Subject: Self-driving carrier for totes, 300 a year

Hello,

In our customers' factories people push totes between halls by hand. We want to sell an indoor mobile robot that does these trips: an open load deck, and a touch screen that a standing worker can use.

It carries 100 kg in 600 x 400 mm totes, loaded by hand from behind, so the deck should be no higher than 450 mm. It drives at 1 m/s and works an eight-hour shift, moving about half of the time. It may be 550 mm wide and 1,400 mm high, and must turn on the spot inside a 1 m circle. The stop control belongs at least 1.1 m up. Our service lift takes 70 kg, so that is the limit empty.

Floors are dry, dusty painted concrete, with short 7 degree ramps and square door sills 10 mm high, crossed in both directions. With the power gone it must hold on a ramp, yet one person must be able to push it away with a flat battery. It has to see obstacles at shin height over at least 220 degrees.

The charging stations exist. They have two sprung pins on the centre line, 155 and 185 mm above the floor, each pressing with 10 N over 10 mm of travel, and give 43.2 V at 5 A for a 38.4 V battery.

Our maker is a sheet-metal and machine shop. It has no press line, and there is 60,000 euros for all tooling, which buys a handful of small, simple moulds. We aim at 5,000 euros a robot, parts and labour.

Please send us a proposal.

Regards,
Head of product, intralogistics

# The design

**What the floor asks**

I size everything for 160 kg: 100 kg of load and 60 kg of robot. With 2% rolling drag:

- 7 degree ramp: 160 x 9.81 x (0.122 + 0.02) = 223 N of thrust.
- 10 mm sill under a 100 mm caster: the edge is met at acos(40/50) = 37 degrees, so the push is 0.75 of the caster's load.
- The same sill under a 160 mm drive wheel: acos(70/80) = 29 degrees, which needs friction of 0.55 whatever the load. I count on 0.6 on dry concrete, but dust may take that margin: the buyer's floor must be measured, and under 0.55 the tyre needs another tread.

**Choosing the layout**

| Choice | Option | At the brief's limits | Result |
|---|---|---|---|
| Wheels | Driven pair 250 mm behind the middle | turning circle 1.3 m | lost |
| | Driven pair in the middle, on its own springs | 0.6 T = 0.75 x (1,570 - T)/2 asks T = 604 N on the tyres to push the front casters up a sill; the empty robot weighs 589 N and would leave its casters | lost |
| | Driven pair in the middle, sharing a rocker with the front casters | grip grows with the load | chosen |
| Drive | Gearmotor in line with the wheel | about 170 mm long; 144 mm from rocker to centre line | lost |
| | Motor inside the wheel | of the motor, only the shaft reaches inboard of the rocker | chosen |
| Load path | Outer skin | the sensor slot cuts it through over the front 260 mm | lost |
| | Tube frame under the deck | skin is only a cover | chosen |

**Keeping the tyres loaded**

On each side an 8 mm steel rocker turns on a 12 mm shoulder screw, 112 mm ahead of the drive axle. It carries the drive wheel behind and a caster in front. With the caster trailing, the tyre gets 106/218 = 49% of the pivot's load. Two springs a side add 1.51 N/mm x (85 - 55) = 45 N each. I estimate 691 N on the tyres and 461 N on the front casters, laden. The sill then needs 0.75 x 461/691 = 0.50 of friction. The rear casters are bolted to the frame, under the loading end.

The wheel stands outside the pivot, so the outer bush carries most: (346 x 73 + 231 x 36)/54 + 212 = 834 N, or 5.8 MPa on a 12 x 12 PTFE-lined bush. Shims take up the scatter of the bent clevis. Rubber buffers end the swing at 5 degrees down and 6 up.

**Torque, holding and stopping**

The ramp asks 223 x 0.08/2 = 8.9 N m a motor. A 100 x 35 mm stator at 15 kPa of air-gap shear gives 15,000 x π x 0.1 x 0.035 x 0.05 = 8.2 N m, rated as 8 continuously, and 19 N m at peak. The ramp is short, so it may exceed the rating. The tyres' climb over a sill takes an estimated 17.6 N m, too near the peak for a guess: the measured torque must cover it, or the stack grows.

Holding 160 kg on 7 degrees takes 15.3 N m. Two spring-applied brakes give 28 N m. A shrouded button at the rear frees them while it is held, from its own reserve cells, so the robot can be pushed with a flat battery.

The stop button opens both channels of a safety relay. The driver brakes at 2 m/s², which takes 0.25 m from full speed. After 0.5 s two contactors open and the brakes close.

**Frame, deck and skin**

The load goes through a 5 mm deck, two 20 x 30 rails, cross beams and posts into a 4 mm base plate. Four of the six posts stand over the rear casters and beside the pivots. Each rail sees 490 N x 361 mm/8 = 22 N m, or 11 MPa beside the 6 mm screw hole near its middle. The deck is aluminium: in steel it would weigh some 8 kg more and use up most of the mass margin.

A moulded body would take the whole tooling sum for one large mould, so the body is bent and welded sheet. Moulding is kept for six small pieces, counting the tyre.

**Seeing, and being operated**

One lidar looks out of a slot between bumper and nose. The slot's back wall is swept, which leaves 262 degrees. Depth cameras sit behind two bumper windows and one under the head. A sheet-metal mast of 155 x 47 mm carries the screen, leaning back 25 degrees, with the stop button on top.

**Energy and leads**

The 12 V side draws 5.9 A, about 79 W with converter loss. Rolling takes 160 x 9.81 x 0.02 x 1 = 31 W, say 35 W with losses. A shift needs 79 x 8 + 35 x 4 = 772 Wh; the 38.4 V, 25 Ah battery holds 960 Wh. It lies at the rear, against the mast's weight.

Motor leads leave through the hollow shafts with a slack loop. The head's leads run down inside the mast and over the beams.

**How each piece is made**

| Pieces | Material | Process and what it asks |
|---|---|---|
| Base plate, rear support, rockers, clevises, hangers, caster seats | S235, 3 to 8 mm | laser, some bends; clevis bores reamed in line after bending |
| Posts, beams, outriggers | S235 tube 25 x 1.5 | square saw cuts, welded |
| Shell, bumper, slot, mast | DC01, mostly 1.2 mm | laser, roll, bend, weld |
| Deck rim, bumper edge | S235 bar and tube | bent, welded on |
| Decks, sensor plate, side plates, rear panel | 5052, 5 and 2 mm | laser, side plates bent; sinks and fits drilled |
| Deck rails | 6061 bar | sawn, drilled, tapped |
| Hubs, caps, stator carriers, shaft clamps | 6061 | turned or milled |
| Motor shafts; guide rods | C45; stainless 303 | turned; shaft seats ground |
| Tyres | natural rubber | vulcanised into a channel of the hub |
| Head, wheel and caster housings, camera pods | ABS | moulded with draft |
| Mast flange, head seat, camera bridge | S235, 3 to 5 mm | laser, drilled, welded in |
| Pivot sleeves; motor seats | S235 | turned, reamed after welding; sawn, tapped |
| Battery tray, straps, pod brackets | DX51D | laser or bent strip |
| Windows, light panes | acrylic | laser |
| Springs; battery pads; control board | spring steel; foam; FR4 | coiled; cut; etched |
| Dock block; contacts | PA6-GF30 V0; copper | sawn, drilled |

Bought: casters, motor and brake sets, bearings, bushes, buffers, battery, lidar, cameras, driver, computer, relay, display, switches and fasteners.

**Building and servicing it**

Nuts are pressed into the base plate before the frame is welded. Drive modules go in from below, both electronics plates arrive wired, and the welded body drops over the frame. Lidar, bumper cameras and casters follow from below, then rails, front deck, mast and head. The rear part of the deck lifts off as the hatch, and the battery slides out at the back.

**Check against the brief**

| Target | Verdict |
|---|---|
| 100 kg, 600 x 400 totes | size met: 622 x 466 mm free behind the mast foot; load: rails at 11 MPa, base plate round the pivots and rockers still to be worked out |
| Deck 450, width 550, height 1,400 mm | met: 408, 482 (496 with a caster swung outward), 1,240 |
| 1 m turning circle | met: 0.85 m |
| Stop control at 1.1 m; screen for a standing worker | met: about 1.23 m; screen's middle at 1.14 m |
| 70 kg empty | to be weighed: budget 52 kg, the pieces add up to about 60 |
| 1 m/s | met on the level at 120 rpm; missed down a 7 degree ramp: 0.5 m/s, to keep the rear casters down; the buyer must say if that is enough |
| Eight hours | to be tested: of the 960 Wh, 188 are left for ramps, starts and ageing; if they fall short, it must recharge between trips |
| 7 degree ramps | torque met for short climbs: 8.9 of 19 N m at peak; above the continuous rating, so the winding's heat is to be tested on the longest ramp |
| 10 mm sills | forward: to be tested, with the load well centred; backward from rest: missed, needs friction of about 0.85, so it turns round first; question to the buyer, to be settled before release: is a 1 m circle free before every sill? |
| Hold; push when flat | met: 1.8 times the torque needed; with the release button held, 31 N moves it on the level, 84 N up a ramp unloaded |
| 220 degree view | met: 262 with this lidar; to be checked again with the safety-rated scanner |
| Charging pins, 38.4 V | met: contact bars centred at 155 and 185 mm; with the brakes closed, even the empty robot's tyres grip with over 100 N against the pins' 20 N |
| Tooling sum | not costed; six small moulds, to be quoted before release |
| 5,000 euros | not costed; served by the sheet body and bought casters, but a safety-rated scanner may break it; parts and hours at 300 a year must be priced first |

Weak spots, all still open:

- The tyres' grip costs stability at the nose. About 125 N on the front corners, or 28 N forward at the empty robot's head, dips it until the buffers meet. What push there tips it over the front casters isn't shown: it must be worked out and proved before release, and if a leaning worker can reach it, those casters must move forward.
- With the rear casters swung forward, I estimate that 700 N on the deck's rear edge, or a push of 60 N backward at the screen, starts to lift the empty robot's front, so totes go on one at a time. A 6 mm steel plate, welded under the base plate's rear edge between the casters, catches it. In reverse the foot of a 7 degree ramp rises 12 mm there, and a sill 10 mm, so the plate ends 16 mm above the floor and lets the robot lean by about 9 degrees first. The deck's edge then lies 73 mm behind the plate's foot, and the robot's weight an estimated 295 mm ahead of it: tipping over takes 589 x 295/73 = 2,380 N on the edge, or about 140 N at the screen. At 1,000 N, twice what 100 kg resting on the edge puts on it, the plate's upper rib sees 500 N x 128 mm/529 mm³ = 121 MPa. These sums leave out the swing, so before release a load on the edge and a push at the screen, both with the robot empty, must prove that it holds.
- The spring rods' ends clear a level floor by 19 mm, and the crest of a 7 degree ramp by an estimated 7 mm. A laden crossing must confirm it; if they touch, the studs must end closer to their nuts.
- Protection of people is missed: the bumper has no switch and the lidar has no safety rating. It needs its own assessment before use. Before release it needs a safety-rated scanner in the lidar's place, in a larger slot, that trips the safety relay before contact, and a measured stop. Contact edges round the rear and its corners must trip the relay too and leave the charging bars free, with reversing and turning slow enough to stop within their give. Still to be worked out are the scanner's seat and the slot's height round its case, and how far the edges can stand out past the bars before they touch a charging station, for which I need the station's outline. The model still has the unrated lidar in its smaller slot, and lacks the contact edges.

design.py (build123d, millimetres) builds the pieces and their assembly, and ends with product, the parts list, where each made piece names the folder of its shop programs. Its other words: bodies: what moves as one, the first standing still; joins: how the copies of a body hold; joints: a tree, each at 0 in the pose drawn; stops: copies that meet at the end of a range; rolls: how it runs on the floor; springs: their two ends; cables: drawn only; order: each copy with the way it comes from, and how far; show: about six seconds of the product at work; along: threaded on before the wire is fixed; carries: the load of its use; yearly: how many are made in a year; spec: the ratings, loads, sizes and flows of such a product; drives: what moves each axis; tools: tool points with their payload. Part 1 of 3:

FILE: design.py
"""Indoor material handling robot: two braked hub motors on load-sharing rockers, four casters, a 100 kg deck and a mast with a touch screen."""

from functools import cache
from math import cos, radians, tan

from build123d import *

# The front is -y, the robot's left is +x, and the origin lies on the floor between the drive wheels.

SIDES = (1, -1)
LOW = (Align.CENTER, Align.CENTER, Align.MIN)
HIGH = (Align.CENTER, Align.CENTER, Align.MAX)
CUT = Mode.SUBTRACT
CLEAR = {3: 3.4, 4: 4.5, 5: 5.5, 6: 6.6}  # ISO 273, medium
CLINCH = {3: (4.2, 6.3, 1.5), 4: (5.4, 7.9, 2), 5: (6.4, 8.7, 2), 6: (8.7, 11, 4)}  # shank, body, height
DRAFT = 1  # degrees, on mouldings
PILOT = {2.9: 2.3, 4.2: 3.3}  # for ISO 7049 tapping screws


def grid(dx, dy, x=0, y=0):
    """The corners of a rectangle about (x, y)."""
    return [(x + a * dx / 2, y + b * dy / 2) for a in SIDES for b in SIDES]


# Body
SKIN, REAR_T = 1.2, 2
HALF_WIDTH, REAR_Y, REAR_R, REAR_OPENING = 240, 332, 10, 406
SKIRT_Z, SLOT_Z, NOSE_Z, RIM_Z = 105, 159, 211, 404
RIM, RIM_END_Y = (6, 3), 320  # the white edge round the deck
NOSE = dict(y=-374, z=RIM_Z, lean=4.5, corner=35)
BUMPER = dict(y=-364, z=SLOT_Z, lean=-21, corner=30)
BOW_R, BOW_ANGLE = 1500, 7
SLOT_END_Y, SLOT_BACK_X, SLOT_BACK_Y, SLOT_LAP = -103, 58, -270, 6  # the slot leaves the lidar 262 degrees
INSIDE_X = HALF_WIDTH - SKIN
LIGHT_Z, LIGHT_HEIGHT, LIGHT_POINT = 185, 25, 8
LIGHT_SPANS = [(283, 19), (6, -23), (-36, -66)]
LIGHT_Y, DIFFUSER, LIGHT_BAR = 104, (376, 41, 3), (364, 20, 7)
BUZZER_ALONG = 160  # along the left wing of the slot wall
BRACKET_T, BRACKET_WIDTH, BRACKET_FOOT, BRACKET_LEG, BRACKET_HOLE = 2, 36, 26, 20, 16
LOWER_BRACKETS_Y, UPPER_BRACKETS_Y = (-150, 130), (-250, 200)
EDGE_D, EDGE_WALL, EDGE_INSET, EDGE_SEAM = 8, 1, 2, 0.5  # the bumper ends on a round tube, as its bowed edge can't be hemmed
BUMPER_Z = SKIRT_Z + EDGE_D - EDGE_SEAM
STAY_X, STAY_Z, STAY_TOE, STAY_GAP = 42, 122, (-373, SKIRT_Z + EDGE_D), 1
DECK_T, DECK_Z, DECK_GAP = 5, 408, 1
DECK_SEAM_Y, DECK_SCREWS_Y = -165, (-225, -140, 70, 280)  # behind the seam the deck lifts off as a service hatch
CARGO, CARGO_AT, CARGO_WALL = (510, 630, 595), (8, 26), 3

# Casters
CASTER_X, CASTER_Y, CASTER_TRAIL, CASTER_D, CASTER_WIDTH = 163, 253, 35, 100, 28
CASTER_PLATE, CASTER_HOLES = (96, 74, 3), (76, 54)
FORK_GAP, FORK_T, FORK_TOP, FORK_HEEL, SWIVEL_D = 34, 3, 110, 28, 66

# Frame
BASE_T, BASE_Z, BASE_HALF, BASE_FRONT, BASE_REAR = 4, 128, 231, -320, 324
BASE_TOP = BASE_Z + BASE_T
SUPPORT_T, SUPPORT_REAR = 6, BASE_REAR - 4
SUPPORT = [(40, 16), (60, SKIRT_Z), (190, 116), (190, BASE_Z)]  # half its outline; in reverse the foot of a 7 degree ramp rises 12 under it
TUBE, TUBE_WALL, TUBE_R = 25, 1.5, 3
RAIL_X, RAIL_WIDTH, RAIL_HEIGHT, RAIL_FRONT, RAIL_REAR, RAIL_HOLE = 100, 20, 30, -357, 300, 7
BEAM_TOP = DECK_Z - DECK_T - RAIL_HEIGHT
POST_LENGTH = BEAM_TOP - TUBE - BASE_TOP
POST_X, PORTALS_Y = 188, (-108, CASTER_Y)  # the middle posts stand beside the rockers' clevises, the rear ones over the casters
FRONT_POST_X, FRONT_PORTAL_Y, FRONT_BEAM = 65, -195, 230
CROSS_BEAM = 2 * POST_X + TUBE
OUTRIGGER = 75  # from a middle post forward, over a clevis
RIVET_NUT = (9, 10, 14)  # shank, head, length
CLIP_EYE, CLIP_HEIGHT, SENSOR_CLIPS_Y = 4.2, 9, -252
LEAD_WAY, LEAD_WAY_X, BASE_WINDOW = (96, 12), 80, (76, 106)  # the battery tray covers the window
MAST_LANES, LIDAR_LANE, CAMERA_LANE = dict(camera=-28, stop=-17, power=-6, data=6, start=17), 10, 48

# Suspension: the rear casters are bolted to the frame, under the open end of the deck. On each side a rocker shares the rest of the weight between drive wheel and front caster.
# Its swing lets a tyre follow the floor from 15 below to 18 above the line of the casters, which covers the foot and the crest of a 7 degree ramp.
# The pivot lies about midway between the tyre and the trailing caster, and the springs add to the tyre's share: the tyres bear most, and push the laden casters over a 10 mm sill.
PIVOT_Y, PIVOT_Z, DROOP, BUMP = -112, 104, 5, 6  # degrees of swing with the wheel going down and up
ROCKER_X, ROCKER_T, ROCKER_GAP, SEAT_HEEL = 144, 8, 3, 6
ROCKER_NOTCH = (CASTER_PLATE[1] / 2 + SEAT_HEEL - CASTER_Y, BASE_TOP)  # the caster seat butts into it
ROCKER = [(-32, 30), (-16, 30), (56, 72), (56, 88), (-16, 130), (-32, 130), (-44, 116), (PIVOT_Y + 16, 120), (-180, 120), (-194, 145), (-262, 137), (-262, BASE_TOP),
          ROCKER_NOTCH, (ROCKER_NOTCH[0], 120), (-192, 100), (-168, 88), (-52, 88), (-32, 68)]
CLEVIS_X, CLEVIS_GAP, CLEVIS_T, CLEVIS_WIDTH, CLEVIS_NOSE, CLEVIS_HOLES, CLEVIS_HOLES_X = 127, 70, 4, 50, 14, (24, 34), 122
PIN_D, PIN_PLAY, PIN_LENGTH, PIN_HEAD, PIN_THREAD = 12, 0.04, 80, (18, 9), (10, 16)  # ISO 7379
PIN_WASHER, PIN_NUT, PIN_NUT_COLLAR = (10.5, 20, 2), (16, 8.4), (15, 3)  # ISO 7089 and ISO 7040
BUSH_D, BUSH_PRESS, BUSH_LENGTH, BUSH_FLANGE, SLEEVE_D, SLEEVE_PLAY = 14, 0.04, 12, 1, 20, 0.3  # ISO 3547 flanged bush
SHIM_D, SHIM_PACK = 18, 1.5  # DIN 988; each pack is made up between 0.5 and 2.5 to leave the play, whatever gap the bent clevis has
SLEEVE_LENGTH = CLEVIS_GAP - 2 * (BUSH_FLANGE + SHIM_PACK) - SLEEVE_PLAY
CLEVIS_FACE = CLEVIS_GAP / 2 + CLEVIS_T  # a third pack lies here, under the pin's head, and leaves the pin 0.5 of end play
PIN_END = CLEVIS_FACE + SHIM_PACK - PIN_LENGTH  # the ground shank lies in both legs; the lock nut is only run up to its end, and leaves the clevis free
HANGER_T, HANGER_X, HANGER_WIDTH, HANGER_HALF, HANGER_Z = 3, 114, 54, 58, 30
HANGER_FLANGE, HANGER_HOLES = 84, (32, 148)
ROD_X, ROD_Y, ROD_D, ROD_STUD = 131, 36, 8, (6, 14)
ROD_SPIGOT, ROD_THREAD, ROD_RELIEF, ROD_WAY, ROD_WAY_MOUTH = (16.7, 10), 12, (4.6, 2), 18, (20, 4)
MOTOR_SEAT, CLAMP_GAP, CLAMP_HOLES, CLAMP_SPAN, SPRING_POCKET = (46, 44, 10), 0.3, (26, 28), 98, (22, 2)
BUFFER_HEIGHT, BUFFER_THREAD, BUFFER_GAP, BUFFER_X, DROOP_Y = 20, 9, 13.5, 110, 34
BUMP_BUFFER_D, DROOP_BUFFER_D = 20, 25  # the droop buffers also catch the laden body when it pitches in a hard stop
SPRING = dict(wire=1.8, outer=21, active_coils=10, free_length=85, fitted_length=55)  # they press the tyres down, and leave the empty robot on all its casters
ARCH, CASTER_WELL, ROCKER_SLOT_Y = 156, (104, 90), -176  # openings in the base plate
HOUSING_WALL, HOUSING_DRAFT, HOUSING_LIP, HOUSING_HOLES = 2, 4, (13, 20), 80
WHEEL_HOUSING = dict(size=(116, 164, 48), radii=(10, 22), at=(179, 0))
CASTER_HOUSING = dict(size=(112, 126, 25), radii=(4, 6), at=(CASTER_X, -237))
NUT_WAY, NUT_WAY_Y = 16, 38  # in its roof

# Hub motor; z runs outward along the axle from the middle of the tyre
WHEEL_X, WHEEL_D, TYRE_WIDTH, TYRE_CROWN, RIM_D = 200, 160, 42, 7, 134
RIM_CHANNEL = (130, 26)  # the tyre is vulcanised into it
AXLE_Z = WHEEL_D / 2
BOSS_D, BOSS_Z, CROWN_D, CROWN_Z = 108, 32, 48, 36
HUB_FACE, ROTOR_D, HUB_FLOOR, ENCODER_ROOM = -23, 112, 18, (26, 31.5)
BEARING_BOSS, COIL_ROOM, TOOTH_ROOM = 44, (95, 27), (103, 19.5)  # the recess in the hub's floor: diameter and z
STACK, STATOR_D, STATOR_BORE, SLOTS, POLES = (-17, HUB_FLOOR), 100, 56, 24, 20
TOOTH, COIL_RADII, COIL_GAP, COIL_HEAD = 5.5, (34, 46), 0.8, 4  # the coils fill the slots but for the winding needle's way
AIR_GAP, POLE_T, POLE_GAP = 0.6, 1.8, 3  # the rest of the rotor's wall is the iron behind the magnets
MOTOR_RATED, MOTOR_PEAK, BRAKE_TORQUE = 8, 19, 14  # N m; the motor's figures are 15 and 35 kPa of shear in its air gap
OUTER_BEARING, INNER_BEARING = (15, 20.4, 32, 9), (17, 22.8, 35, 10)  # 6002 and 6003: bore, land, outside, width
CAP_FLOOR, CAP_FACE, CAP_BOSS_D, CAP_END, CAP_PCD, CAP_SCREWS = -24, -27, 46, -37, 121, 6
SHAFT_D, SHAFT_PLAY, SHAFT_ENDS, SHAFT_FLAT, SHAFT_BORES, BORE_END = 16, 0.04, (-108, 27.5), 6.5, (8.5, 5), -9
COLLAR_D, CARRIER_BORE, CARRIER_ENDS, CARRIER_FLANGE, CARRIER_DISH = 22, 20, (-6, 20), 60, (48, 15)
BEARING_PLAY, HOUSING_PRESS, CARRIER_PRESS, STATOR_PRESS, END_PLAY = 0.02, 0.02, 0.04, 0.06, 0.1
KEY, KEY_Z, KEY_FLOOR, KEYWAY_TOP = (18, 5, 5), 5, 7, 12.3  # DIN 6885 A
LEAD_SLOT, LEAD_SLOT_Z, PHASES_Z = (15, 8), -15, -11
MAGNET, ENCODER_D = (6, 2.5), 14
HALL, HALL_DEPTH, HALL_BOARD_Z = (1.5, 4, 3), 5, STACK[0] - 4
HALL_ANGLES = [(k + 0.5) * 360 / SLOTS for k in (-2, 0, 2)]  # slot mouths, 60 electrical degrees apart
BRAKE_D, BRAKE_BORE, BRAKE_LENGTH, BRAKE_COIL, BRAKE_PCD, BRAKE_LEAD, BRAKE_WAY = 106, 50, 20, 12, 98, (-18, 28), 8
DISC_D, DISC_Z, DISC_T, DISC_HEX, HEX_LENGTH = 86, -33.5, 3, 41, 8
FLAT_END = ROCKER_X - WHEEL_X
BRAKE_Z = FLAT_END + ROCKER_T
CLAMP_X, MOTOR_SEAT_Z = ROCKER_X - MOTOR_SEAT[0] / 2, AXLE_Z + SHAFT_FLAT
ROD_Z = HANGER_Z + HANGER_T
ROD_LENGTH = BASE_Z - ROD_Z
CLAMP_Z, SPRING_Z = ROD_Z + BUFFER_HEIGHT + BUFFER_GAP, BASE_Z - SPRING["fitted_length"]
CLAMP_HEIGHT, CLAMP_WING = MOTOR_SEAT_Z - CLAMP_GAP - CLAMP_Z, SPRING_Z + SPRING_POCKET[1] - CLAMP_Z

# Mast and head
MAST_T, MAST_WIDTH, MAST_FRONT, MAST_BACK, MAST_TOP = 1.2, 155, -355, -308, 1146
MAST_Y = (MAST_FRONT + MAST_BACK) / 2
FLANGE, FLANGE_Y, FLANGE_SCREWS_Y, MAST_WAY = (232, 71, 5), -328, (-346, -319), (90, 24)
MAST_Z = DECK_Z + FLANGE[2]
COLLAR_T, COLLAR_HEIGHT, COLLAR_GAP, COLLAR_RETURN = 2, 48, 0.7, 20
CHIN_Z, CHIN_SLOPE, CHIN_LENGTH = 1013, 48, 60
CHIN_WINDOW, CHIN_WINDOW_AT, CHIN_OPENING = (125, 43, 1), 27, (112, 28)
HEAD, HEAD_R, HEAD_WALL, HEAD_TILT, HEAD_AT = (208, 170, 44), 18, 3, 25, (0, -395, 1071)
GLASS, GLASS_R, GLASS_AT = (193, 112, 1.1), 5, 80
PANEL = (165, 100, 5)  # 7-inch display
BUTTON_X, BUTTON_DEPTH, BUTTON_D, BUTTON_BODY = 43, 21, 22, 38  # IEC 60947-5-1 cut-out, 22.3
SEAT_T, SEAT_LENGTH, SEAT_HOLES, HEAD_WAY, HEAD_WAY_AT = 4, 96, grid(124, 66, 0, 50), (56, 16), 25
LID_HOLES, LID_GAP, WELL_DEPTH, HEAD_FACE = grid(184, 130, 0, HEAD[1] / 2), 0.3, 30, 3.5
SCREEN_BOARD, SCREEN_BOARD_AT, SCREEN_BOARD_HOLES, BOARD_BOSS = (100, 56, 1.6), 84, (92, 48), 9
SPEAKER, SPEAKER_AT = (36, 6), 140
RIB, RIBS_X = (1.8, 150, 15), (70, 76, 82)
HEAD_GAP = 0.6  # to the edges of the welded mast

# Sensors
LIDAR_Y, LIDAR_BASE, LIDAR_D, LIDAR_HEIGHT, LIDAR_PIT = -320, (60, 60, 28), 45, 80, (66, 82)
LIDAR_PIT_Y, LIDAR_HOLES, LIDAR_THREAD = -315, (46, 46), 10
SENSOR_T, SENSOR_HALF, SENSOR_REAR, SENSOR_TAIL, SENSOR_GAP, SPACER, CASTER_ROOM = 5, 216, -303, (164, 92), 15, 12, 65
SENSOR_Z, SENSOR_SCREWS = BASE_Z - SPACER, [(s * x, y) for x, y in ((68, -271), (207, -311)) for s in SIDES]
PLATE_SPACER, LIDAR_SPACER, SPACER_SHANK, SPACER_KNURL = (6.2, 8, 14), (3.1, 4.2, 7), 3, 0.04  # bore, shank and body
PLATE_DOWEL, LIDAR_DOWEL, DOWEL_PRESS, DOWEL_PLAY = (5, 22), (3, 20), 0.02, 0.03  # ISO 2338
PLATE_DOWELS, LIDAR_DOWELS = [(s * 115, -309) for s in SIDES], [(s * LIDAR_HOLES[0] / 2, LIDAR_Y) for s in SIDES]
WINDOW, WINDOW_AT, WINDOW_YAW = (86, 23, 1), (124, -358, 139), 5
POCKET_X, POCKET_Z = (62, 186), 122
POD, POD_WALL = (-20, 17.5, 4), 2.8  # bottom, top and depth of the recess
BEZEL = (2, 0.6)  # the bead round a window
POD_BRACKET, POD_FOOT, POD_HOLES = (110, 1.5), 42, [(28, 33), (-28, 33)]
CAMERA, CAMERA_PLATE, CAMERA_HOLES = (78, 17, 13.5), (102, 20, 2), 94
CAMERA_DEPTH = CAMERA[2] + CAMERA_PLATE[2]
CAMERA_GAP, BRIDGE = 0.5, (22, 3)

# Battery and rear panel
BATTERY, BATTERY_Y, TRAY_T, TRAY_LIP = (140, 320, 150), 145, 1.5, 25  # it lies at the back, against the mast's weight
BATTERY_Z = BASE_TOP + TRAY_T
BATTERY_PORTS = dict(plus=(45, 146), minus=(45, 176), dock_plus=(-15, 290), dock_minus=(-26, 270), charger=(-52, 262), data=(-45, 30))  # on its top
STRAPS_Y, STRAP_WIDTH, STRAP_HALF, STRAP_FOOT, STRAP_SCREW_X, STRAP_HOLE = (68, 215), 25, BATTERY[0] / 2 + 0.5, 92, 80, 7
PAD, PAD_SQUEEZE = (120, STRAP_WIDTH, 6), 2
STRAP_Z = BATTERY_Z + BATTERY[2] + PAD[2] - PAD_SQUEEZE
REAR_HALF, REAR_SCREWS = 227, [(s * 215, z) for s in SIDES for z in (150, 260, 370)]
REAR_FACE = REAR_Y + REAR_T
SWITCH_AT, SOCKET_AT, ANTENNA_AT, SOCKET_D, SOCKET_BODY = (115, 308), (-115, 240), (-115, 308), 16, 16
RELEASE_AT, RECEIVER_AT, SONARS_AT = (-165, 370), (0, 225), [(s * 150, 200) for s in SIDES]
SOCKETS_AT = [SOCKET_AT, ANTENNA_AT, RECEIVER_AT, *SONARS_AT]
DOCK_Z, DOCK_BLOCK, DOCK_OPENING, DOCK_SCREWS = 170, (140, 60, 12), (96, 50), (120, 36)
CONTACT, CONTACT_HOLES, CONTACT_NUT = (110, 20, 4), (70, 30), (4, 7, 3.2)
TERMINAL_X, TERMINAL_SLEEVE, TERMINAL_WAY = 20, (4.3, 8, 15), 8.5  # bar, sleeve and lug are clamped metal on metal, free of the block
CONTACT_WASHER, TERMINAL_WASHER = (4.3, 9, 0.8), (4.3, 9, 1)  # ISO 7089 and DIN 6796
LUG_T, LUG_LENGTH, LUG_BARREL = 0.8, 16, 5

# Electronics
PLATE_T, PLATE_Z, PLATE_HEIGHT, PLATE_LIP, PLATE_SCREWS, PLATE_END_Y = 2, 276, 136, 10, 104, 313
PLATE_X = POST_X + TUBE / 2
PLUG, EAR_T = 10, 3
DIN_RAIL = (116, 35, 7.5)  # EN 60715 top-hat rail
# Each unit: its side, its place (y, z), its case, its screw holes and its sockets (y, z from its middle).
CONTACTOR = dict(side=1, case=(44, 40, 44), holes=[(28, 0), (-28, 0)], ports=dict(line=(13, -8), load=(-13, -8), control=(0, 12)))
UNITS = dict(
    driver=dict(side=1, at=(-15, 276), case=(130, 97, 31), holes=grid(140, 70), ports=dict(
        plus=(55, 18), minus=(55, 0), shunt=(55, -18), stop=(43, 9), brakes=(43, -9), release=(43, 22), can=(-55, 24), logic=(-55, 6),
        left_motor=(-25, -36), left_brake=(20, -36), left_hall=(40, -36), left_encoder=(55, -36),
        right_motor=(-25, 36), right_brake=(20, 36), right_hall=(40, 36), right_encoder=(55, 36))),
    shunt=dict(side=1, at=(289, 264), case=(24, 70, 20), holes=[(0, 41), (0, -41)], ports=dict(lead=(0, -28))),
    contactor1=dict(CONTACTOR, at=(94, 248)),
    contactor2=dict(CONTACTOR, at=(94, 304)),
    rail=dict(side=1, at=(180, 276), holes=[(51, 0), (-51, 0)]),
    fuse=dict(side=1, at=(146, 276), case=(17.5, 82, 44), ports=dict(line=(0, 32), load=(0, -32))),
    block=dict(side=1, at=(169, 276), case=(28, 82, 44), ports=dict(
        plus_in=(7, 32), plus_drive=(-7, 20), plus_logic=(-7, 32), minus_in=(7, -32), minus_drive=(-7, -20), minus_logic=(7, -20))),
    breaker=dict(side=1, at=(192, 276), case=(17.5, 82, 44), ports=dict(line=(0, 20), load=(0, -36))),
    relay=dict(side=1, at=(213, 276), case=(24, 100, 44), ports=dict(
        stop=(-6, 44), start=(6, 44), supply=(6, 20), contactor2=(-6, 20), contactor1=(-6, -20), driver=(-6, -44), brakes=(6, -44))),
    computer=dict(side=-1, at=(-20, 276), case=(120, 105, 38), holes=grid(130, 80), ports=dict(
        can=(-50, 24), head_camera=(-50, 42), left_camera=(-50, -18), right_camera=(-50, -36), power=(50, -36), serial=(50, -14), lan=(50, 8), battery=(50, 24))),
    converter=dict(side=-1, at=(190, 308), case=(74, 50, 28), holes=[(43, 0), (-43, 0)], ports=dict(plus=(14, 14), minus=(14, -14), out=(-24, 0))),
    router=dict(side=-1, at=(190, 246), case=(74, 56, 24), holes=[(43, 0), (-43, 0)], ports=dict(
        power=(-26, -2), computer=(-10, 18), head=(8, 18), lidar=(0, -20), antenna=(26, 6))),
    release=dict(side=-1, at=(290, 276), case=(36, 96, 30), holes=[(0, 54), (0, -54)], ports=dict(button=(-8, 36), out=(-8, 20), supply=(-8, -8))),
)
BOARD, BOARD_AT, BOARD_HOLES, STANDOFF = (80, 110, 1.6), (97, 276), grid(70, 100), 10
BOARD_PORTS = dict(
    supply=(30, 32), left_light=(30, 13), right_light=(30, -2), release=(30, -17), router=(30, -32), buzzer=(11, -46), lidar=(-11, -46),
    computer=(-30, -34), serial=(-30, -13), head=(-30, 10), relay=(-30, 32), driver=(-13, 46), rear=(10, 46))

# Places
HEAD_PLACE = Pos(HEAD_AT) * Rot(90 - HEAD_TILT, 0, 0)
CHIN_FOOT = Pos(0, MAST_FRONT, CHIN_Z) * Rot(180 - CHIN_SLOPE, 0, 0)
CHIN_PLACE = CHIN_FOOT * Pos(0, CHIN_WINDOW_AT)
PODS = [Pos(s * WINDOW_AT[0], WINDOW_AT[1]) * Rot(0, 0, s * WINDOW_YAW) for s in SIDES]
WINDOW_TILT = Rot(90 + BUMPER["lean"], 0, 0)
WINDOW_PLACES = [p * Pos(0, 0, WINDOW_AT[2]) * WINDOW_TILT for p in PODS]
CAMERA_PLACES = [p * Pos(0, 0, -WINDOW[2] - CAMERA_GAP) * Rot(0, 0, a) for p, a in zip(WINDOW_PLACES, (0, 180))] + [CHIN_PLACE * Pos(0, 0, -CAMERA_GAP)]
BUTTON_HOLES = [Pos(-s * BUTTON_X, HEAD[1] - (HEAD[2] - BUTTON_DEPTH) * tan(radians(DRAFT)), -BUTTON_DEPTH) * Rot(-90, 0, 0) for s in SIDES]
LID_PLACE = HEAD_PLACE * Pos(0, 0, -HEAD[2])
SCREEN_BOARD_PLACE = LID_PLACE * Pos(0, SCREEN_BOARD_AT, HEAD_WALL + BOARD_BOSS)
MODULES = [Rot(0, 0, 0), Rot(0, 0, 180)]
MOTORS = [m * Plane((WHEEL_X, 0, AXLE_Z), x_dir=(0, 0, 1), z_dir=(1, 0, 0)).location for m in MODULES]
BRAKES = [m * Pos(0, 0, BRAKE_Z) * Rot(0, 0, -90 * s) for m, s in zip(MOTORS, SIDES)]  # x points to the rear
BRAKE_HOLES = [Rot(0, 0, 120 * k) * Pos(BRAKE_PCD / 2, 0) for k in range(3)]
CLEVISES = [Pos(0, PIVOT_Y) * m for m in MODULES]
PIVOTS = [c * Pos(CLEVIS_X, 0, PIVOT_Z) * Rot(0, 90, 0) for c in CLEVISES]  # z points outward
WHEEL_HOUSINGS, CASTER_HOUSINGS = ([Pos(s * h["at"][0], h["at"][1], BASE_TOP) * m for s, m in zip(SIDES, MODULES)] for h in (WHEEL_HOUSING, CASTER_HOUSING))
WHEEL_EARS, CASTER_EARS = ([(-(h["size"][0] + HOUSING_LIP[0]) / 2, s * HOUSING_HOLES / 2) for s in SIDES] for h in (WHEEL_HOUSING, CASTER_HOUSING))
CASTERS = [Pos(s * CASTER_X, e * CASTER_Y) * Rot(0, 0, 90 - 90 * e) for e in (-1, 1) for s in SIDES]
CASTER_AXLE = Pos(0, CASTER_TRAIL, CASTER_D / 2) * Rot(0, 90, 0)
FLIP = Rot(180, 0, 0)
LOWER_BRACKETS = [Pos(s * INSIDE_X, y, BASE_TOP) * Rot(0, 0, 90 - 90 * s) for s in SIDES for y in LOWER_BRACKETS_Y]
UPPER_BRACKETS = [Pos(s * INSIDE_X, y, DECK_Z - DECK_T) * Rot(0, 0, 90 - 90 * s) * FLIP for s in SIDES for y in UPPER_BRACKETS_Y]
WING = Vector(INSIDE_X - SLOT_BACK_X, SLOT_END_Y - SLOT_BACK_Y).normalized()
BUZZER_PLACE = Plane(Vector(SLOT_BACK_X, SLOT_BACK_Y, LIGHT_Z) + WING * BUZZER_ALONG, x_dir=WING, z_dir=(-WING.Y, WING.X, 0)).location
RAIL_BOLTS = [(s * RAIL_X, y) for y in (*PORTALS_Y, FRONT_PORTAL_Y) for s in SIDES]
DECK_SCREWS = [(s * RAIL_X, y) for y in DECK_SCREWS_Y for s in SIDES]
FLANGE_SCREWS = [(s * RAIL_X, y) for y in FLANGE_SCREWS_Y for s in SIDES]
EDGE_SCREWS = [(s * (INSIDE_X - BRACKET_HOLE), y) for y in UPPER_BRACKETS_Y for s in SIDES]
SKIRT_SCREWS = [(s * (INSIDE_X - BRACKET_HOLE), y) for s in SIDES for y in LOWER_BRACKETS_Y]
CASTER_SCREWS = [p for c in CASTERS for p in grid(*CASTER_HOLES, c.position.X, c.position.Y)]
HANGER_SCREWS = [p for s in SIDES for p in grid(*HANGER_HOLES, s * HANGER_X)]
CLEVIS_SCREWS = [p for s in SIDES for p in grid(*CLEVIS_HOLES, s * CLEVIS_HOLES_X, PIVOT_Y)]
RODS = [(s * ROD_X, s * e * ROD_Y) for s in SIDES for e in SIDES]
BUMP_SCREWS, DROOP_SCREWS = ([(s * BUFFER_X, y) for s in SIDES] for y in (0, DROOP_Y))
HOUSING_SCREWS = [tuple((h * Pos(ear)).position)[:2] for places, ears in ((WHEEL_HOUSINGS, WHEEL_EARS), (CASTER_HOUSINGS, CASTER_EARS)) for h in places for ear in ears]
BASE_NUTS = CASTER_SCREWS[8:] + HANGER_SCREWS + CLEVIS_SCREWS + SENSOR_SCREWS
STRAP_SCREWS = [(s * STRAP_SCREW_X, y) for y in STRAPS_Y for s in SIDES]
POD_SCREWS = [tuple((p * Pos(hole)).position)[:2] for p in PODS for hole in POD_HOLES]
LIDAR_SCREWS = grid(*LIDAR_HOLES, 0, LIDAR_Y)
SENSOR_SEATS = [(PLATE_SPACER[1], SENSOR_SCREWS), (LIDAR_SPACER[1], LIDAR_SCREWS), (PLATE_DOWEL[0] - DOWEL_PRESS, PLATE_DOWELS), (LIDAR_DOWEL[0] - DOWEL_PRESS, LIDAR_DOWELS)]
CONTACT_SCREWS = grid(*CONTACT_HOLES, 0, DOCK_Z)
TERMINALS = [(TERMINAL_X, DOCK_Z + s * CONTACT_HOLES[1] / 2) for s in SIDES]
MOTOR_LEADS_Y = [UNITS["driver"]["at"][0] + UNITS["driver"]["ports"][f"left_{lead}"][0] for lead in ("motor", "brake", "hall", "encoder")]


def inward(side, x, y, z):
    """A place on a side wall: y is up, z points to the middle of the robot."""
    return Plane((side * x, y, z), x_dir=(0, -side, 0), z_dir=(-side, 0, 0)).location


def unit_place(name):
    return inward(UNITS[name]["side"], PLATE_X, *UNITS[name]["at"])


def unit_holes(side):
    return [(u["at"][0] + y, u["at"][1] + z, name) for name, u in UNITS.items() if u["side"] == side for y, z in u.get("holes", [])]


def on_rear(x, z, out=0):
    """A place on the rear panel, z pointing out."""
    return Pos(x, REAR_FACE + out, z) * Rot(-90, 0, 0)


def spot(place, x=0, y=0, z=0):
    return (place * Pos(x, y, z)).position


# Shared sketches and features
def bent(corners, t, radii):
    """The section of a bent sheet: one face runs through the corners, the metal lies to its left; radii are inside."""
    points = [Vector(c) for c in corners]
    radii = radii if isinstance(radii, list) else [radii] * (len(points) - 2)
    ways = [(b - a).normalized() for a, b in zip(points, points[1:])]
    lefts = [Vector(-w.Y, w.X) for w in ways]
    others = [p + (a + b) * (t / (1 + a.dot(b))) for p, a, b in zip(points, lefts[:1] + lefts, lefts + lefts[-1:])]
    with BuildSketch(mode=Mode.PRIVATE) as section:
        Polygon(*points, *others[::-1], align=None)
        for k, r in enumerate(radii, 1):
            left_turn = ways[k - 1].cross(ways[k]).Z > 0
            fillet(section.vertices().sort_by_distance(points[k])[0], r + t * left_turn)
            fillet(section.vertices().sort_by_distance(others[k])[0], r + t * (not left_turn))
    return section.sketch


def half_section(*points):
    """A turned outline (diameter, z), ready to revolve about z."""
    with BuildSketch(Plane.XZ, mode=Mode.PRIVATE) as section:
        Polygon(*[(d / 2, z) for d, z in points], align=None)
    return section.sketch


def boss(d, bore, height, seat=None):
    """A moulded screw boss that stands on z = 0, cored with draft; an insert's seat is straight."""
    slope = 2 * tan(radians(DRAFT))
    core = [(bore, height - seat), (bore - slope * (height - seat), 0)] if seat else [(bore - 0.6 * slope * height, 0)]
    section = half_section((d + slope * height, 0), (d, height), (bore, height), *core)
    with BuildPart(mode=Mode.PRIVATE) as post:
        revolve(section, Axis.Z)
    return post.part


def bow(front, inset, rear):
    """The leaning plane of a bowed front, and the corners of its outline in that plane."""
    plane = Plane(Pos(0, front["y"], front["z"]) * Rot(front["lean"], 0, 0))
    apex = BOW_R + SKIN - (BOW_R + SKIN - inset) / cos(radians(BOW_ANGLE))
    x = HALF_WIDTH - inset
    y = apex + x * tan(radians(BOW_ANGLE))
    return plane, [(-x, rear), (-x, y), (0, apex), (x, y), (x, rear)]


def bowed_sheet(front, rear):
    plane, corners = bow(front, 0, rear)
    return plane * bent(corners, SKIN, [front["corner"], BOW_R, front["corner"]])


def room_behind(front, inset):
    """All that lies further than inset behind a bowed front and between the sides."""
    plane, corners = bow(front, inset, 800)
    with BuildPart(mode=Mode.PRIVATE) as room:
        with BuildSketch(plane) as plan:
            Polygon(*corners, align=None)
            for corner, r in zip(corners[1:4], (front["corner"], BOW_R, front["corner"])):
                fillet(plan.vertices().sort_by_distance(corner)[0], r + SKIN - inset)
        extrude(amount=400, both=True)
    return room.part


def plan_behind(front, inset, z):
    """That room's outline at height z."""
    return Pos(0, 0, -z) * room_behind(front, inset).intersect(Plane.XY.offset(z)).faces()[0]


def slot_line(back=0):
    return [(-INSIDE_X, SLOT_END_Y + back), (-SLOT_BACK_X, SLOT_BACK_Y + back), (SLOT_BACK_X, SLOT_BACK_Y + back), (INSIDE_X, SLOT_END_Y + back)]


def slot_plan(front, z):
    """The plate between a bowed front and the slot wall."""
    outline = plan_behind(front, SKIN, z)
    with BuildSketch(mode=Mode.PRIVATE) as plan:
        add(outline)
        Polygon(*slot_line(SLOT_LAP), (300, SLOT_END_Y + SLOT_LAP), (300, 600), (-300, 600), (-300, SLOT_END_Y + SLOT_LAP), align=None, mode=CUT)
    return plan.sketch


# Body
def make_shell():
    nose = bowed_sheet(NOSE, 500)
    tail = bent([(HALF_WIDTH, 0), (HALF_WIDTH, REAR_Y), (REAR_OPENING / 2, REAR_Y)], SKIN, REAR_R)  # rear flange
    with BuildPart() as shell:
        extrude(tail, RIM_Z, dir=(0, 0, 1))
        mirror(about=Plane.YZ)
        extrude(nose, 400, both=True)
        with Locations((0, 0, SKIRT_Z)):
            Box(600, 900, RIM_Z - SKIRT_Z, align=LOW, mode=Mode.INTERSECT)
        with Locations((0, SLOT_END_Y, NOSE_Z)):
            Box(600, 400, 200, align=(Align.CENTER, Align.MAX, Align.MAX), mode=CUT)
        with BuildSketch(Plane.YZ):
            low, high = LIGHT_Z - LIGHT_HEIGHT / 2, LIGHT_Z + LIGHT_HEIGHT / 2
            for rear, front in LIGHT_SPANS:
                Polygon((front, low), (rear, low), (rear - LIGHT_POINT, LIGHT_Z), (rear, high), (front, high), (front - LIGHT_POINT, LIGHT_Z), align=None)
        extrude(amount=300, both=True, mode=CUT)
        with Locations(*[on_rear(*p) for p in REAR_SCREWS]):
            Hole(CLINCH[5][0] / 2, 5)
    return shell.part


RIM_RADII = [r + SKIN - RIM[0] for r in (NOSE["corner"], BOW_R, NOSE["corner"])]


def rim_corners(inset):
    return [(x, y + NOSE["y"]) for x, y in bow(NOSE, inset, RIM_END_Y - NOSE["y"])[1]]


def make_deck_rim():
    section = bent(rim_corners(0), RIM[0], RIM_RADII)
    with BuildPart() as rim:
        extrude(section, RIM[1], dir=(0, 0, 1))
    return rim.part


def make_bumper():
    band = bowed_sheet(BUMPER, 320)
    with BuildPart() as bumper:
        extrude(band, 200, both=True)
        with Locations((0, SLOT_END_Y, BUMPER_Z)):
            Box(600, 400, SLOT_Z - BUMPER_Z, align=(Align.CENTER, Align.MAX, Align.MIN), mode=Mode.INTERSECT)
        with Locations(*[(s * sum(POCKET_X) / 2, BUMPER["y"], POCKET_Z) for s in SIDES]):
            Box(POCKET_X[1] - POCKET_X[0], 80, 60, align=LOW, mode=CUT)
    return bumper.part


EDGE_RADII = [BUMPER["corner"] - 1, round(BOW_R * cos(radians(BUMPER["lean"])), -1), BUMPER["corner"] - 1]


def edge_corners():
    """The centre line of the bumper's edge tube, in plan."""
    lean = radians(BUMPER["lean"])
    foot = BUMPER["y"] + (SLOT_Z - BUMPER_Z) * tan(lean)
    return [(x, foot + y / cos(lean)) for x, y in bow(BUMPER, SKIN + EDGE_INSET, (SLOT_END_Y - foot) * cos(lean))[1]]


def make_bumper_edge():  # what meets an ankle first; the weld to the sheet is ground smooth
    corners = edge_corners()
    with BuildPart() as edge:
        with BuildLine() as path:
            FilletPolyline(*corners, radius=EDGE_RADII)
        with BuildSketch(Plane(corners[0], z_dir=(0, -1, 0))):
            Circle(EDGE_D / 2)
            Circle(EDGE_D / 2 - EDGE_WALL, mode=CUT)
        sweep(path=path.wire())
    return edge.part


def make_bumper_stay():  # leads a knock past the sensors into the base plate
    top, heel = SLOT_Z - SKIN, BASE_FRONT - STAY_GAP
    side = Plane.YZ.offset(STAY_X + BRACKET_T / 2)
    inside = side.to_local_coords(room_behind(BUMPER, SKIN).intersect(side).faces()[0])
    with BuildPart() as stay:
        with BuildSketch(Plane.YZ):
            add(inside)
            Polygon((heel, top), (-400, top), (-400, STAY_TOE[1]), STAY_TOE, (STAY_TOE[0] + 7, STAY_Z), (heel, STAY_Z), align=None, mode=Mode.INTERSECT)
        extrude(amount=BRACKET_T / 2, both=True)
    return stay.part


def pocket(side):
    """The recess in front of a bumper window."""
    with BuildPart(mode=Mode.PRIVATE) as recess:
        with Locations((side * sum(POCKET_X) / 2, BUMPER["y"], POCKET_Z)):
            Box(POCKET_X[1] - POCKET_X[0], 80, 50, align=LOW)
        split(bisect_by=Plane(WINDOW_PLACES[SIDES.index(side)]))
    return recess.part


def make_slot_floor():
    plan = slot_plan(BUMPER, SLOT_Z)
    notches = [Pos(0, 0, -SLOT_Z) * pocket(s).intersect(Plane.XY.offset(SLOT_Z)).faces()[0] for s in SIDES]
    with BuildPart() as floor:
        with BuildSketch():
            add(plan)
            add(notches, mode=CUT)
            with Locations((0, LIDAR_PIT_Y)):
                RectangleRounded(*LIDAR_PIT, 2, mode=CUT)
        extrude(amount=SKIN, dir=(0, 0, 1))
    return floor.part


def make_slot_roof():
    plan = slot_plan(NOSE, NOSE_Z)
    with BuildPart() as roof:
        extrude(plan, SKIN, dir=(0, 0, 1))
    return roof.part


def make_slot_wall():
    section = Pos(0, 0, SLOT_Z) * bent(slot_line(), SKIN, 2)
    with BuildPart() as wall:
        extrude(section, NOSE_Z - SLOT_Z, dir=(0, 0, 1))
        with Locations(BUZZER_PLACE):
            Cylinder(2.5, 10, mode=CUT)
    return wall.part


def make_shell_bracket():
    section = Plane.XZ * bent([(-BRACKET_FOOT, 0), (0, 0), (0, BRACKET_LEG)], BRACKET_T, BRACKET_T)
    with BuildPart() as bracket:
        extrude(section, BRACKET_WIDTH / 2, both=True)
        with Locations((-BRACKET_HOLE, 0)):
            Hole(CLINCH[5][0] / 2)
    return bracket.part


def make_rear_panel():
    with BuildPart() as panel:
        with BuildSketch(Plane.XZ.offset(-REAR_FACE)):
            with Locations((0, (SKIRT_Z + RIM_Z) / 2)):
                RectangleRounded(2 * REAR_HALF, RIM_Z - SKIRT_Z, 3)
            with Locations(*REAR_SCREWS):
                Circle(3.25, mode=CUT)
            with Locations(SWITCH_AT, RELEASE_AT):
                Circle(BUTTON_D / 2 + 0.15, mode=CUT)
            with Locations(*SOCKETS_AT):
                Circle(SOCKET_D / 2 + 0.15, mode=CUT)
            with Locations((0, DOCK_Z)):
                RectangleRounded(*DOCK_OPENING, 4, mode=CUT)
                with Locations(*grid(*DOCK_SCREWS)):
                    Circle(2.4, mode=CUT)
            with Locations((0, 360)), GridLocations(70, 10, 4, 4):
                SlotOverall(56, 4, mode=CUT)
        extrude(amount=REAR_T)
    return panel.part


def on_deck(points, end):
    """The points that lie behind the seam (end = 1) or ahead of it (end = -1)."""
    return [p for p in points if end * (p[1] - DECK_SEAM_Y) > 0]


def deck_plate(end):
    outline = plan_behind(NOSE, RIM[0] + DECK_GAP, DECK_Z - DECK_T)
    with BuildPart() as deck:
        with BuildSketch() as plan:
            add(outline)
            with Locations((0, REAR_Y - SKIN - DECK_GAP)):
                Rectangle(600, 300, align=(Align.CENTER, Align.MIN), mode=CUT)
            fillet(plan.vertices().group_by(Axis.Y)[-1], REAR_R)
            with Locations((0, MAST_Y)):
                SlotOverall(*MAST_WAY, mode=CUT)
            with Locations(*RAIL_BOLTS):
                Circle(7, mode=CUT)  # room for the heads
            with Locations((0, DECK_SEAM_Y - end * 300)):
                Rectangle(600, 600 + DECK_GAP, mode=CUT)
            fillet(plan.vertices().filter_by(lambda v: abs(v.Y - DECK_SEAM_Y) < DECK_GAP), 2)
        extrude(amount=DECK_T, dir=(0, 0, -1))
        if end < 0:
            with Locations(*FLANGE_SCREWS):
                Hole(CLEAR[6] / 2)
        with Locations(*on_deck(DECK_SCREWS, end)):
            CounterSinkHole(CLEAR[6] / 2, 6.72, counter_sink_angle=90)  # ISO 10642
        with Locations(*on_deck(EDGE_SCREWS, end)):
            CounterSinkHole(CLEAR[5] / 2, 5.6, counter_sink_angle=90)  # ISO 10642
    return deck.part


def make_deck():
    return deck_plate(1)


def make_front_deck():
    return deck_plate(-1)


def pane(length, width, t, r):
    with BuildPart() as sheet:
        with BuildSketch():
            RectangleRounded(length, width, r)
        extrude(amount=t)
    return sheet.part


def make_diffuser():
    return pane(*DIFFUSER, 3)


def make_chin_window():
    return pane(*CHIN_WINDOW, 4)


def make_battery_pad():
    return pane(*PAD, 2)


def make_bumper_window():
    with BuildPart() as window:
        with BuildSketch():
            SlotOverall(*WINDOW[:2])
        extrude(amount=-WINDOW[2])
    return window.part


def make_camera_pod():
    width, bottom, top, rim = POCKET_X[1] - POCKET_X[0], *POD
    from_bottom = (Align.CENTER, Align.MIN)
    post = boss(6.4, PILOT[2.9], WINDOW[2] + CAMERA_GAP + CAMERA[2] - POD_WALL)
    with BuildPart() as pod:
        with BuildSketch(Plane.XY.offset(-POD_WALL)), Locations((0, bottom - POD_WALL)):
            RectangleRounded(width + 2 * POD_WALL, top - bottom + POD_WALL, 2, align=from_bottom)
        extrude(amount=POD_WALL + rim, taper=DRAFT)
        with BuildSketch(Plane.XY.offset(rim)), Locations((0, bottom)):
            RectangleRounded(width, 60, 1, align=from_bottom)
        extrude(amount=-rim, taper=DRAFT, mode=CUT)
        with BuildSketch():
            SlotOverall(WINDOW[0] + 2 * BEZEL[0], WINDOW[1] + 2 * BEZEL[0])
        extrude(amount=BEZEL[1], taper=30)
        with BuildSketch():
            SlotOverall(WINDOW[0] + 0.6, WINDOW[1] + 0.6)
        extrude(amount=WINDOW[2], both=True, mode=CUT)
        with BuildSketch():
            SlotOverall(CAMERA[0] + 0.8, CAMERA[1] + 0.8)
        extrude(amount=-POD_WALL, mode=CUT)
        with GridLocations(CAMERA_HOLES, 0, 2, 1), Locations(Pos(0, 0, -POD_WALL) * FLIP):
            add(post)
    return pod.part


def make_pod_bracket():
    face = Pos(0, 0, WINDOW_AT[2]) * WINDOW_TILT * Pos(0, 0, -WINDOW[2] - CAMERA_GAP - CAMERA_DEPTH)
    high = spot(face, 0, 12)
    heel = high.Y + (high.Z - SENSOR_Z) * tan(radians(BUMPER["lean"]))
    section = Plane.YZ * bent([(high.Y, high.Z), (heel, SENSOR_Z), (POD_FOOT, SENSOR_Z)], POD_BRACKET[1], 2)
    with BuildPart() as bracket:
        extrude(section, POD_BRACKET[0] / 2, both=True)
        with BuildSketch(face):
            SlotOverall(36, 11)
            with GridLocations(CAMERA_HOLES, 0, 2, 1):
                Circle(CLEAR[3] / 2)
        extrude(amount=-POD_BRACKET[1], mode=CUT)
        with Locations(*POD_HOLES):
            Hole(CLEAR[4] / 2, 200)
    return bracket.part


def make_sensor_plate():  # carries the lidar and both pods, clear of the bumper
    outline = plan_behind(BUMPER, SKIN + SENSOR_GAP, SENSOR_Z)
    with BuildPart() as plate:
        with BuildSketch() as plan:
            add(outline)
            with Locations((0, SENSOR_REAR)):
                Rectangle(2 * SENSOR_HALF, 200, align=(Align.CENTER, Align.MAX), mode=Mode.INTERSECT)
            fillet(plan.vertices().filter_by(lambda v: abs(v.X) > SENSOR_HALF - 1), 4)
            with Locations((0, SENSOR_REAR)):
                RectangleRounded(*SENSOR_TAIL, 8)
            with Locations(*CASTERS[:2]):  # for a wheel that leads at the top of its travel
                Circle(CASTER_ROOM, mode=CUT)
        extrude(amount=SENSOR_T, dir=(0, 0, -1))
        for d, holes in (*SENSOR_SEATS, (4, POD_SCREWS)):
            with Locations(*holes):
                Hole(d / 2)
    return plate.part

# Frame
def make_base_plate():
    notch_x, notch_y = LIDAR_PIT[0] / 2, LIDAR_PIT_Y + LIDAR_PIT[1] / 2
    with BuildPart() as plate:
        with BuildSketch() as plan:
            Polygon((0, notch_y), (notch_x, notch_y), (notch_x, BASE_FRONT), (BASE_HALF - 20, BASE_FRONT), (BASE_HALF, BASE_FRONT + 20),
                    (BASE_HALF, BASE_REAR), (0, BASE_REAR), align=None)
            with Locations((ROCKER_X - ROCKER_GAP, 0)):  # room for the rocker's hump and the brake
                Rectangle(200, BRAKE_D, align=(Align.MIN, Align.CENTER), mode=CUT)
            with Locations((WHEEL_X + CAP_END, 0)):  # wheel arch
                Rectangle(200, ARCH, align=(Align.MIN, Align.CENTER), mode=CUT)
            with Locations((CASTER_X, SEAT_HEEL / 2 - CASTER_Y)):
                Rectangle(*CASTER_WELL, mode=CUT)
            with Locations((ROCKER_X - ROCKER_GAP, -CASTER_Y)):
                Rectangle(ROCKER_T + 2 * ROCKER_GAP, CASTER_Y + ROCKER_SLOT_Y, align=Align.MIN, mode=CUT)
            fillet(plan.vertices().filter_by(lambda v: v.X > 1), 6)
            with Locations((LEAD_WAY_X, 0)):
                SlotOverall(*LEAD_WAY, rotation=90, mode=CUT)
            mirror(about=Plane.YZ)
            with Locations((0, sum(STRAPS_Y) / 2)):
                RectangleRounded(*BASE_WINDOW, 12, mode=CUT)
            with Locations(PLATE_DOWELS[1]):
                SlotOverall(PLATE_DOWEL[0] + 3, PLATE_DOWEL[0] + 0.2, mode=CUT)
        extrude(amount=BASE_T)
        for d, holes in ((CLINCH[6][0], BASE_NUTS + STRAP_SCREWS), (7, SKIRT_SCREWS), (CLEAR[6], BUMP_SCREWS), (CLEAR[5], RODS), (4, HOUSING_SCREWS),
                         (PLATE_DOWEL[0] + DOWEL_PLAY, PLATE_DOWELS[:1])):
            with Locations(*holes):
                Hole(d / 2)
    return plate.part


def make_rear_support():  # catches the robot when it leans back over its rear casters
    with BuildPart() as support:
        with BuildSketch(Plane.XZ.offset(-SUPPORT_REAR)) as outline:
            Polygon(*[(-x, z) for x, z in SUPPORT[::-1]], *SUPPORT, align=None)
            fillet(outline.vertices().group_by(Axis.Y)[0], 10)
        extrude(amount=SUPPORT_T)
    return support.part


def hood(housing, inset):
    """The room inside a housing's skin."""
    (width, length, height), (end_r, side_r) = housing["size"], housing["radii"]
    with BuildPart(mode=Mode.PRIVATE) as solid:
        with BuildSketch():
            Rectangle(width - 2 * inset, length - 2 * inset)
        extrude(amount=height - inset, taper=HOUSING_DRAFT)
        fillet(solid.edges().group_by(Axis.Z)[-1].filter_by(Axis.Y), side_r - inset)
        fillet([e for end in (0, -1) for e in solid.faces().sort_by(Axis.Y)[end].edges() if e.center().Z > 1], end_r - inset)
    return solid.part


def eared_hood(housing, ears):
    outside, inside = hood(housing, 0), hood(housing, HOUSING_WALL)
    with BuildPart() as cover:
        add(outside)
        with BuildSketch(), Locations(*[(-housing["size"][0] / 2, y) for _, y in ears]):
            RectangleRounded(2 * HOUSING_LIP[0], HOUSING_LIP[1], 4)
        extrude(amount=HOUSING_WALL)
        add(inside, mode=CUT)
        with Locations(*ears):
            Hole(CLEAR[4] / 2)
    return cover.part


def make_wheel_housing():  # shuts the opening over a drive wheel
    return eared_hood(WHEEL_HOUSING, WHEEL_EARS)


def make_caster_housing():  # shuts the opening over a front caster, under the slot's floor
    cover = eared_hood(CASTER_HOUSING, CASTER_EARS)
    with BuildPart() as housing:
        add(cover)
        with Locations(*grid(CASTER_HOLES[0], 2 * NUT_WAY_Y)):  # the caster's front nuts rise into these as the droop buffer gives; one pair for each side of the robot
            Hole(NUT_WAY / 2)
    return housing.part


def tube_section():
    with BuildSketch(mode=Mode.PRIVATE) as section:
        RectangleRounded(TUBE, TUBE, TUBE_R)
        RectangleRounded(TUBE - 2 * TUBE_WALL, TUBE - 2 * TUBE_WALL, TUBE_R - TUBE_WALL, mode=CUT)
    return section.sketch


POST_HOLES = [PLATE_Z - BASE_TOP + s * PLATE_SCREWS / 2 for s in SIDES]
POST_NUTS = [Pos(TUBE / 2, 0, z) * Rot(0, 90, 0) for z in POST_HOLES]


def make_post():
    section = tube_section()
    with BuildPart() as post:
        extrude(section, POST_LENGTH)
        with Locations(*POST_NUTS):
            CounterSinkHole(RIVET_NUT[0] / 2, RIVET_NUT[1] / 2, 5, 90)
    return post.part


def make_outrigger():
    section = tube_section()
    with BuildPart() as outrigger:
        extrude(section, OUTRIGGER)
    return outrigger.part


def beam(length):
    section = Plane.YZ * tube_section()
    with BuildPart() as tube:
        extrude(section, length / 2, both=True)
        with Locations(*[(s * RAIL_X, 0, TUBE / 2) for s in SIDES]):
            CounterSinkHole(RIVET_NUT[0] / 2, RIVET_NUT[1] / 2, 5, 90)
    return tube.part


def make_cross_beam():
    return beam(CROSS_BEAM)


def make_front_beam():
    return beam(FRONT_BEAM)


def make_deck_rail():
    with BuildPart() as rail:
        with Locations((0, (RAIL_FRONT + RAIL_REAR) / 2)):
            Box(RAIL_WIDTH, RAIL_REAR - RAIL_FRONT, RAIL_HEIGHT)
        with Locations(*[(0, y) for y in (*PORTALS_Y, FRONT_PORTAL_Y)]):
            Hole(RAIL_HOLE / 2)
        with Locations(*[(0, y) for y in FLANGE_SCREWS_Y + DECK_SCREWS_Y]):
            Hole(3)
    return rail.part


def make_battery_tray():
    front, rear = (BATTERY_Y + s * (BATTERY[1] / 2 + 2 * TRAY_T) for s in (-1, 1))
    section = Plane.YZ * bent([(front, TRAY_LIP), (front, 0), (rear, 0), (rear, TRAY_LIP / 2)], TRAY_T, TRAY_T)
    with BuildPart() as tray:
        extrude(section, BATTERY[0] / 2 - 20, both=True)
        with BuildSketch(), Locations(*[(0, y) for y in STRAPS_Y]):
            RectangleRounded(2 * STRAP_FOOT, STRAP_WIDTH, 2)
        extrude(amount=TRAY_T)
        with Locations(*STRAP_SCREWS):
            Hole(CLEAR[6] / 2)
    return tray.part


def make_battery_strap():
    x, top = STRAP_HALF, STRAP_Z - BATTERY_Z
    section = Plane.XZ * bent([(-STRAP_FOOT, 0), (-x, 0), (-x, top), (x, top), (x, 0), (STRAP_FOOT, 0)], TRAY_T, TRAY_T)
    with BuildPart() as strap:
        extrude(section, STRAP_WIDTH / 2, both=True)
        with GridLocations(2 * STRAP_SCREW_X, 0, 2, 1):
            Hole(STRAP_HOLE / 2)
    return strap.part


def side_plate(side):
    low, high = PLATE_Z - PLATE_HEIGHT / 2, PLATE_Z + PLATE_HEIGHT / 2
    corners = [(side * (PLATE_X + out), z) for out, z in ((PLATE_LIP, high), (0, high), (0, low), (PLATE_LIP, low))]
    section = Plane.XZ.offset(-PLATE_END_Y) * bent(corners[::side], PLATE_T, PLATE_T)
    with BuildPart() as plate:
        extrude(section, PLATE_END_Y - PORTALS_Y[0] + TUBE / 2, dir=(0, -1, 0))
        with BuildSketch(Plane.YZ):
            with Locations(*[(y, BASE_TOP + z) for y in PORTALS_Y for z in POST_HOLES]):
                Circle(3.75)
            with Locations(*[hole[:2] for hole in unit_holes(side)]):
                Circle(CLINCH[4][0] / 2)
            if side < 0:
                with Locations(BOARD_AT), Locations(*BOARD_HOLES):
                    Circle(CLINCH[3][0] / 2)
        extrude(amount=side * 300, mode=CUT)
    return plate.part


def make_drive_plate():
    return side_plate(1)


def make_computer_plate():
    return side_plate(-1)


def make_control_board():
    with BuildPart() as board:
        with BuildSketch():
            Rectangle(*BOARD[:2])
            with Locations(*BOARD_HOLES):
                Circle(1.6, mode=CUT)
        extrude(amount=BOARD[2])
    return board.part


def make_dock_block():
    with BuildPart() as block:
        Box(*DOCK_BLOCK, align=LOW)
        with Locations(*grid(*CONTACT_HOLES)):
            Hole(CLEAR[4] / 2)
        with Locations(*[(x, z - DOCK_Z) for x, z in TERMINALS]):
            Hole(TERMINAL_WAY / 2)
        with Locations(*grid(*DOCK_SCREWS)):
            Hole(PILOT[4.2] / 2)
    return block.part


CONTACT_SINKS = [(s * CONTACT_HOLES[0] / 2, 0) for s in SIDES] + [(TERMINAL_X, 0)]


def make_dock_contact():
    with BuildPart() as contact:
        Box(*CONTACT, align=HIGH)
        with Locations(*CONTACT_SINKS):
            CounterSinkHole(CLEAR[4] / 2, 4.48, counter_sink_angle=90)
    return contact.part


# Suspension
def make_rocker():
    axle = Plane.YZ.location * Pos(0, AXLE_Z)
    with BuildPart() as rocker:
        with BuildSketch(Plane.YZ) as side:
            Polygon(*ROCKER, align=None)
            fillet(side.vertices().sort_by(Axis.X)[2:].sort_by_distance(ROCKER_NOTCH)[1:], 4)
            fillet(side.vertices().sort_by(Axis.X)[:2], 2)
            with Locations((PIVOT_Y, PIVOT_Z)):
                Circle(SLEEVE_D / 2 + 0.1, mode=CUT)
            with Locations((0, AXLE_Z)):
                Circle(SHAFT_D / 2 + 0.5, mode=CUT)
                with Locations(BRAKE_LEAD):
                    Circle(BRAKE_WAY / 2, mode=CUT)
        extrude(amount=ROCKER_T / 2, both=True)
        with Locations(axle), Locations(*BRAKE_HOLES):
            Hole(2)
    return rocker.part


def make_motor_seat():
    with BuildPart() as seat:
        Box(*MOTOR_SEAT, align=LOW)
        with Locations(*grid(*CLAMP_HOLES)):
            Hole(3)
    return seat.part


def make_caster_seat():
    with BuildPart() as seat:
        with BuildSketch():
            with Locations((0, -SEAT_HEEL / 2)):
                RectangleRounded(CASTER_PLATE[0], CASTER_PLATE[1] + SEAT_HEEL, 8)
            with Locations(*grid(*CASTER_HOLES)):
                Circle(CLINCH[6][0] / 2, mode=CUT)
        extrude(amount=BASE_T)
    return seat.part


def make_pivot_sleeve():
    with BuildPart() as sleeve:
        Cylinder(SLEEVE_D / 2, SLEEVE_LENGTH)
        Hole(BUSH_D / 2)
        chamfer(sleeve.edges().filter_by(GeomType.CIRCLE).group_by(SortBy.RADIUS)[0], 0.5)
    return sleeve.part


def make_clevis():
    inner, outer, top, end = CLEVIS_X - CLEVIS_GAP / 2, CLEVIS_X + CLEVIS_GAP / 2, BASE_Z - CLEVIS_T, PIVOT_Z - CLEVIS_NOSE
    section = Plane.XZ * bent([(inner, end), (inner, top), (outer, top), (outer, end)], CLEVIS_T, CLEVIS_T)
    with BuildPart() as clevis:
        extrude(section, CLEVIS_WIDTH / 2, both=True)
        fillet(clevis.edges().filter_by(Axis.X).group_by(Axis.Z)[0], CLEVIS_NOSE)
        with Locations(*grid(*CLEVIS_HOLES, CLEVIS_HOLES_X)):
            Hole(CLEAR[6] / 2, 200)
        with BuildSketch(Plane.YZ.offset(CLEVIS_X)), Locations((0, PIVOT_Z)):
            Circle(PIN_D / 2)
        extrude(amount=CLEVIS_GAP, both=True, mode=CUT)
    return clevis.part


def make_hanger():
    y, z = HANGER_HALF, BASE_Z - HANGER_T
    section = Plane.YZ.offset(HANGER_X) * bent([(-HANGER_FLANGE, z), (-y, z), (-y, HANGER_Z), (y, HANGER_Z), (y, z), (HANGER_FLANGE, z)], HANGER_T, HANGER_T)
    buffer_holes = [(BUFFER_X, s * DROOP_Y) for s in SIDES]  # one for each side of the robot: the buffer takes the rear one
    with BuildPart() as hanger:
        extrude(section, HANGER_WIDTH / 2, both=True)
        for d, holes in ((7.2, HANGER_SCREWS[:4]), (CLEAR[6], RODS[:2] + buffer_holes)):
            with Locations(*holes):
                Hole(d / 2, 200)
    return hanger.part


def tapped(d, core, thread, drilled):
    """A blind tapped hole from z = 0 down, with the drill's point."""
    section = half_section((0, 0), (d, 0), (d, -thread), (core, -thread), (core, -drilled), (0, -drilled - 0.3 * core))
    with BuildPart(mode=Mode.PRIVATE) as hole:
        revolve(section, Axis.Z)
    return hole.part


ROD_TIP = [(ROD_STUD[0] - 1.4, -ROD_STUD[1]), (ROD_STUD[0], 0.7 - ROD_STUD[1])]
ROD_PROFILE = [(ROD_D, 0), (ROD_D, ROD_LENGTH - ROD_SPIGOT[1] - 5), (ROD_SPIGOT[0], ROD_LENGTH - ROD_SPIGOT[1]), (ROD_SPIGOT[0], ROD_LENGTH)]


def make_guide_rod():  # centres a spring, and ties the hanger's floor to the base plate
    neck, width = ROD_RELIEF
    section = half_section((0, -ROD_STUD[1]), *ROD_TIP, (ROD_STUD[0], -width), (neck, -width), (neck, 0), *ROD_PROFILE, (0, ROD_LENGTH))
    hole = tapped(5, 4.2, ROD_THREAD, ROD_THREAD + 3)
    with BuildPart() as rod:
        revolve(section, Axis.Z)
        with Locations((0, 0, ROD_LENGTH)):
            add(hole, mode=CUT)
    return rod.part


SPRING_SEATS = [(ROD_X - CLAMP_X, s * ROD_Y) for s in SIDES]
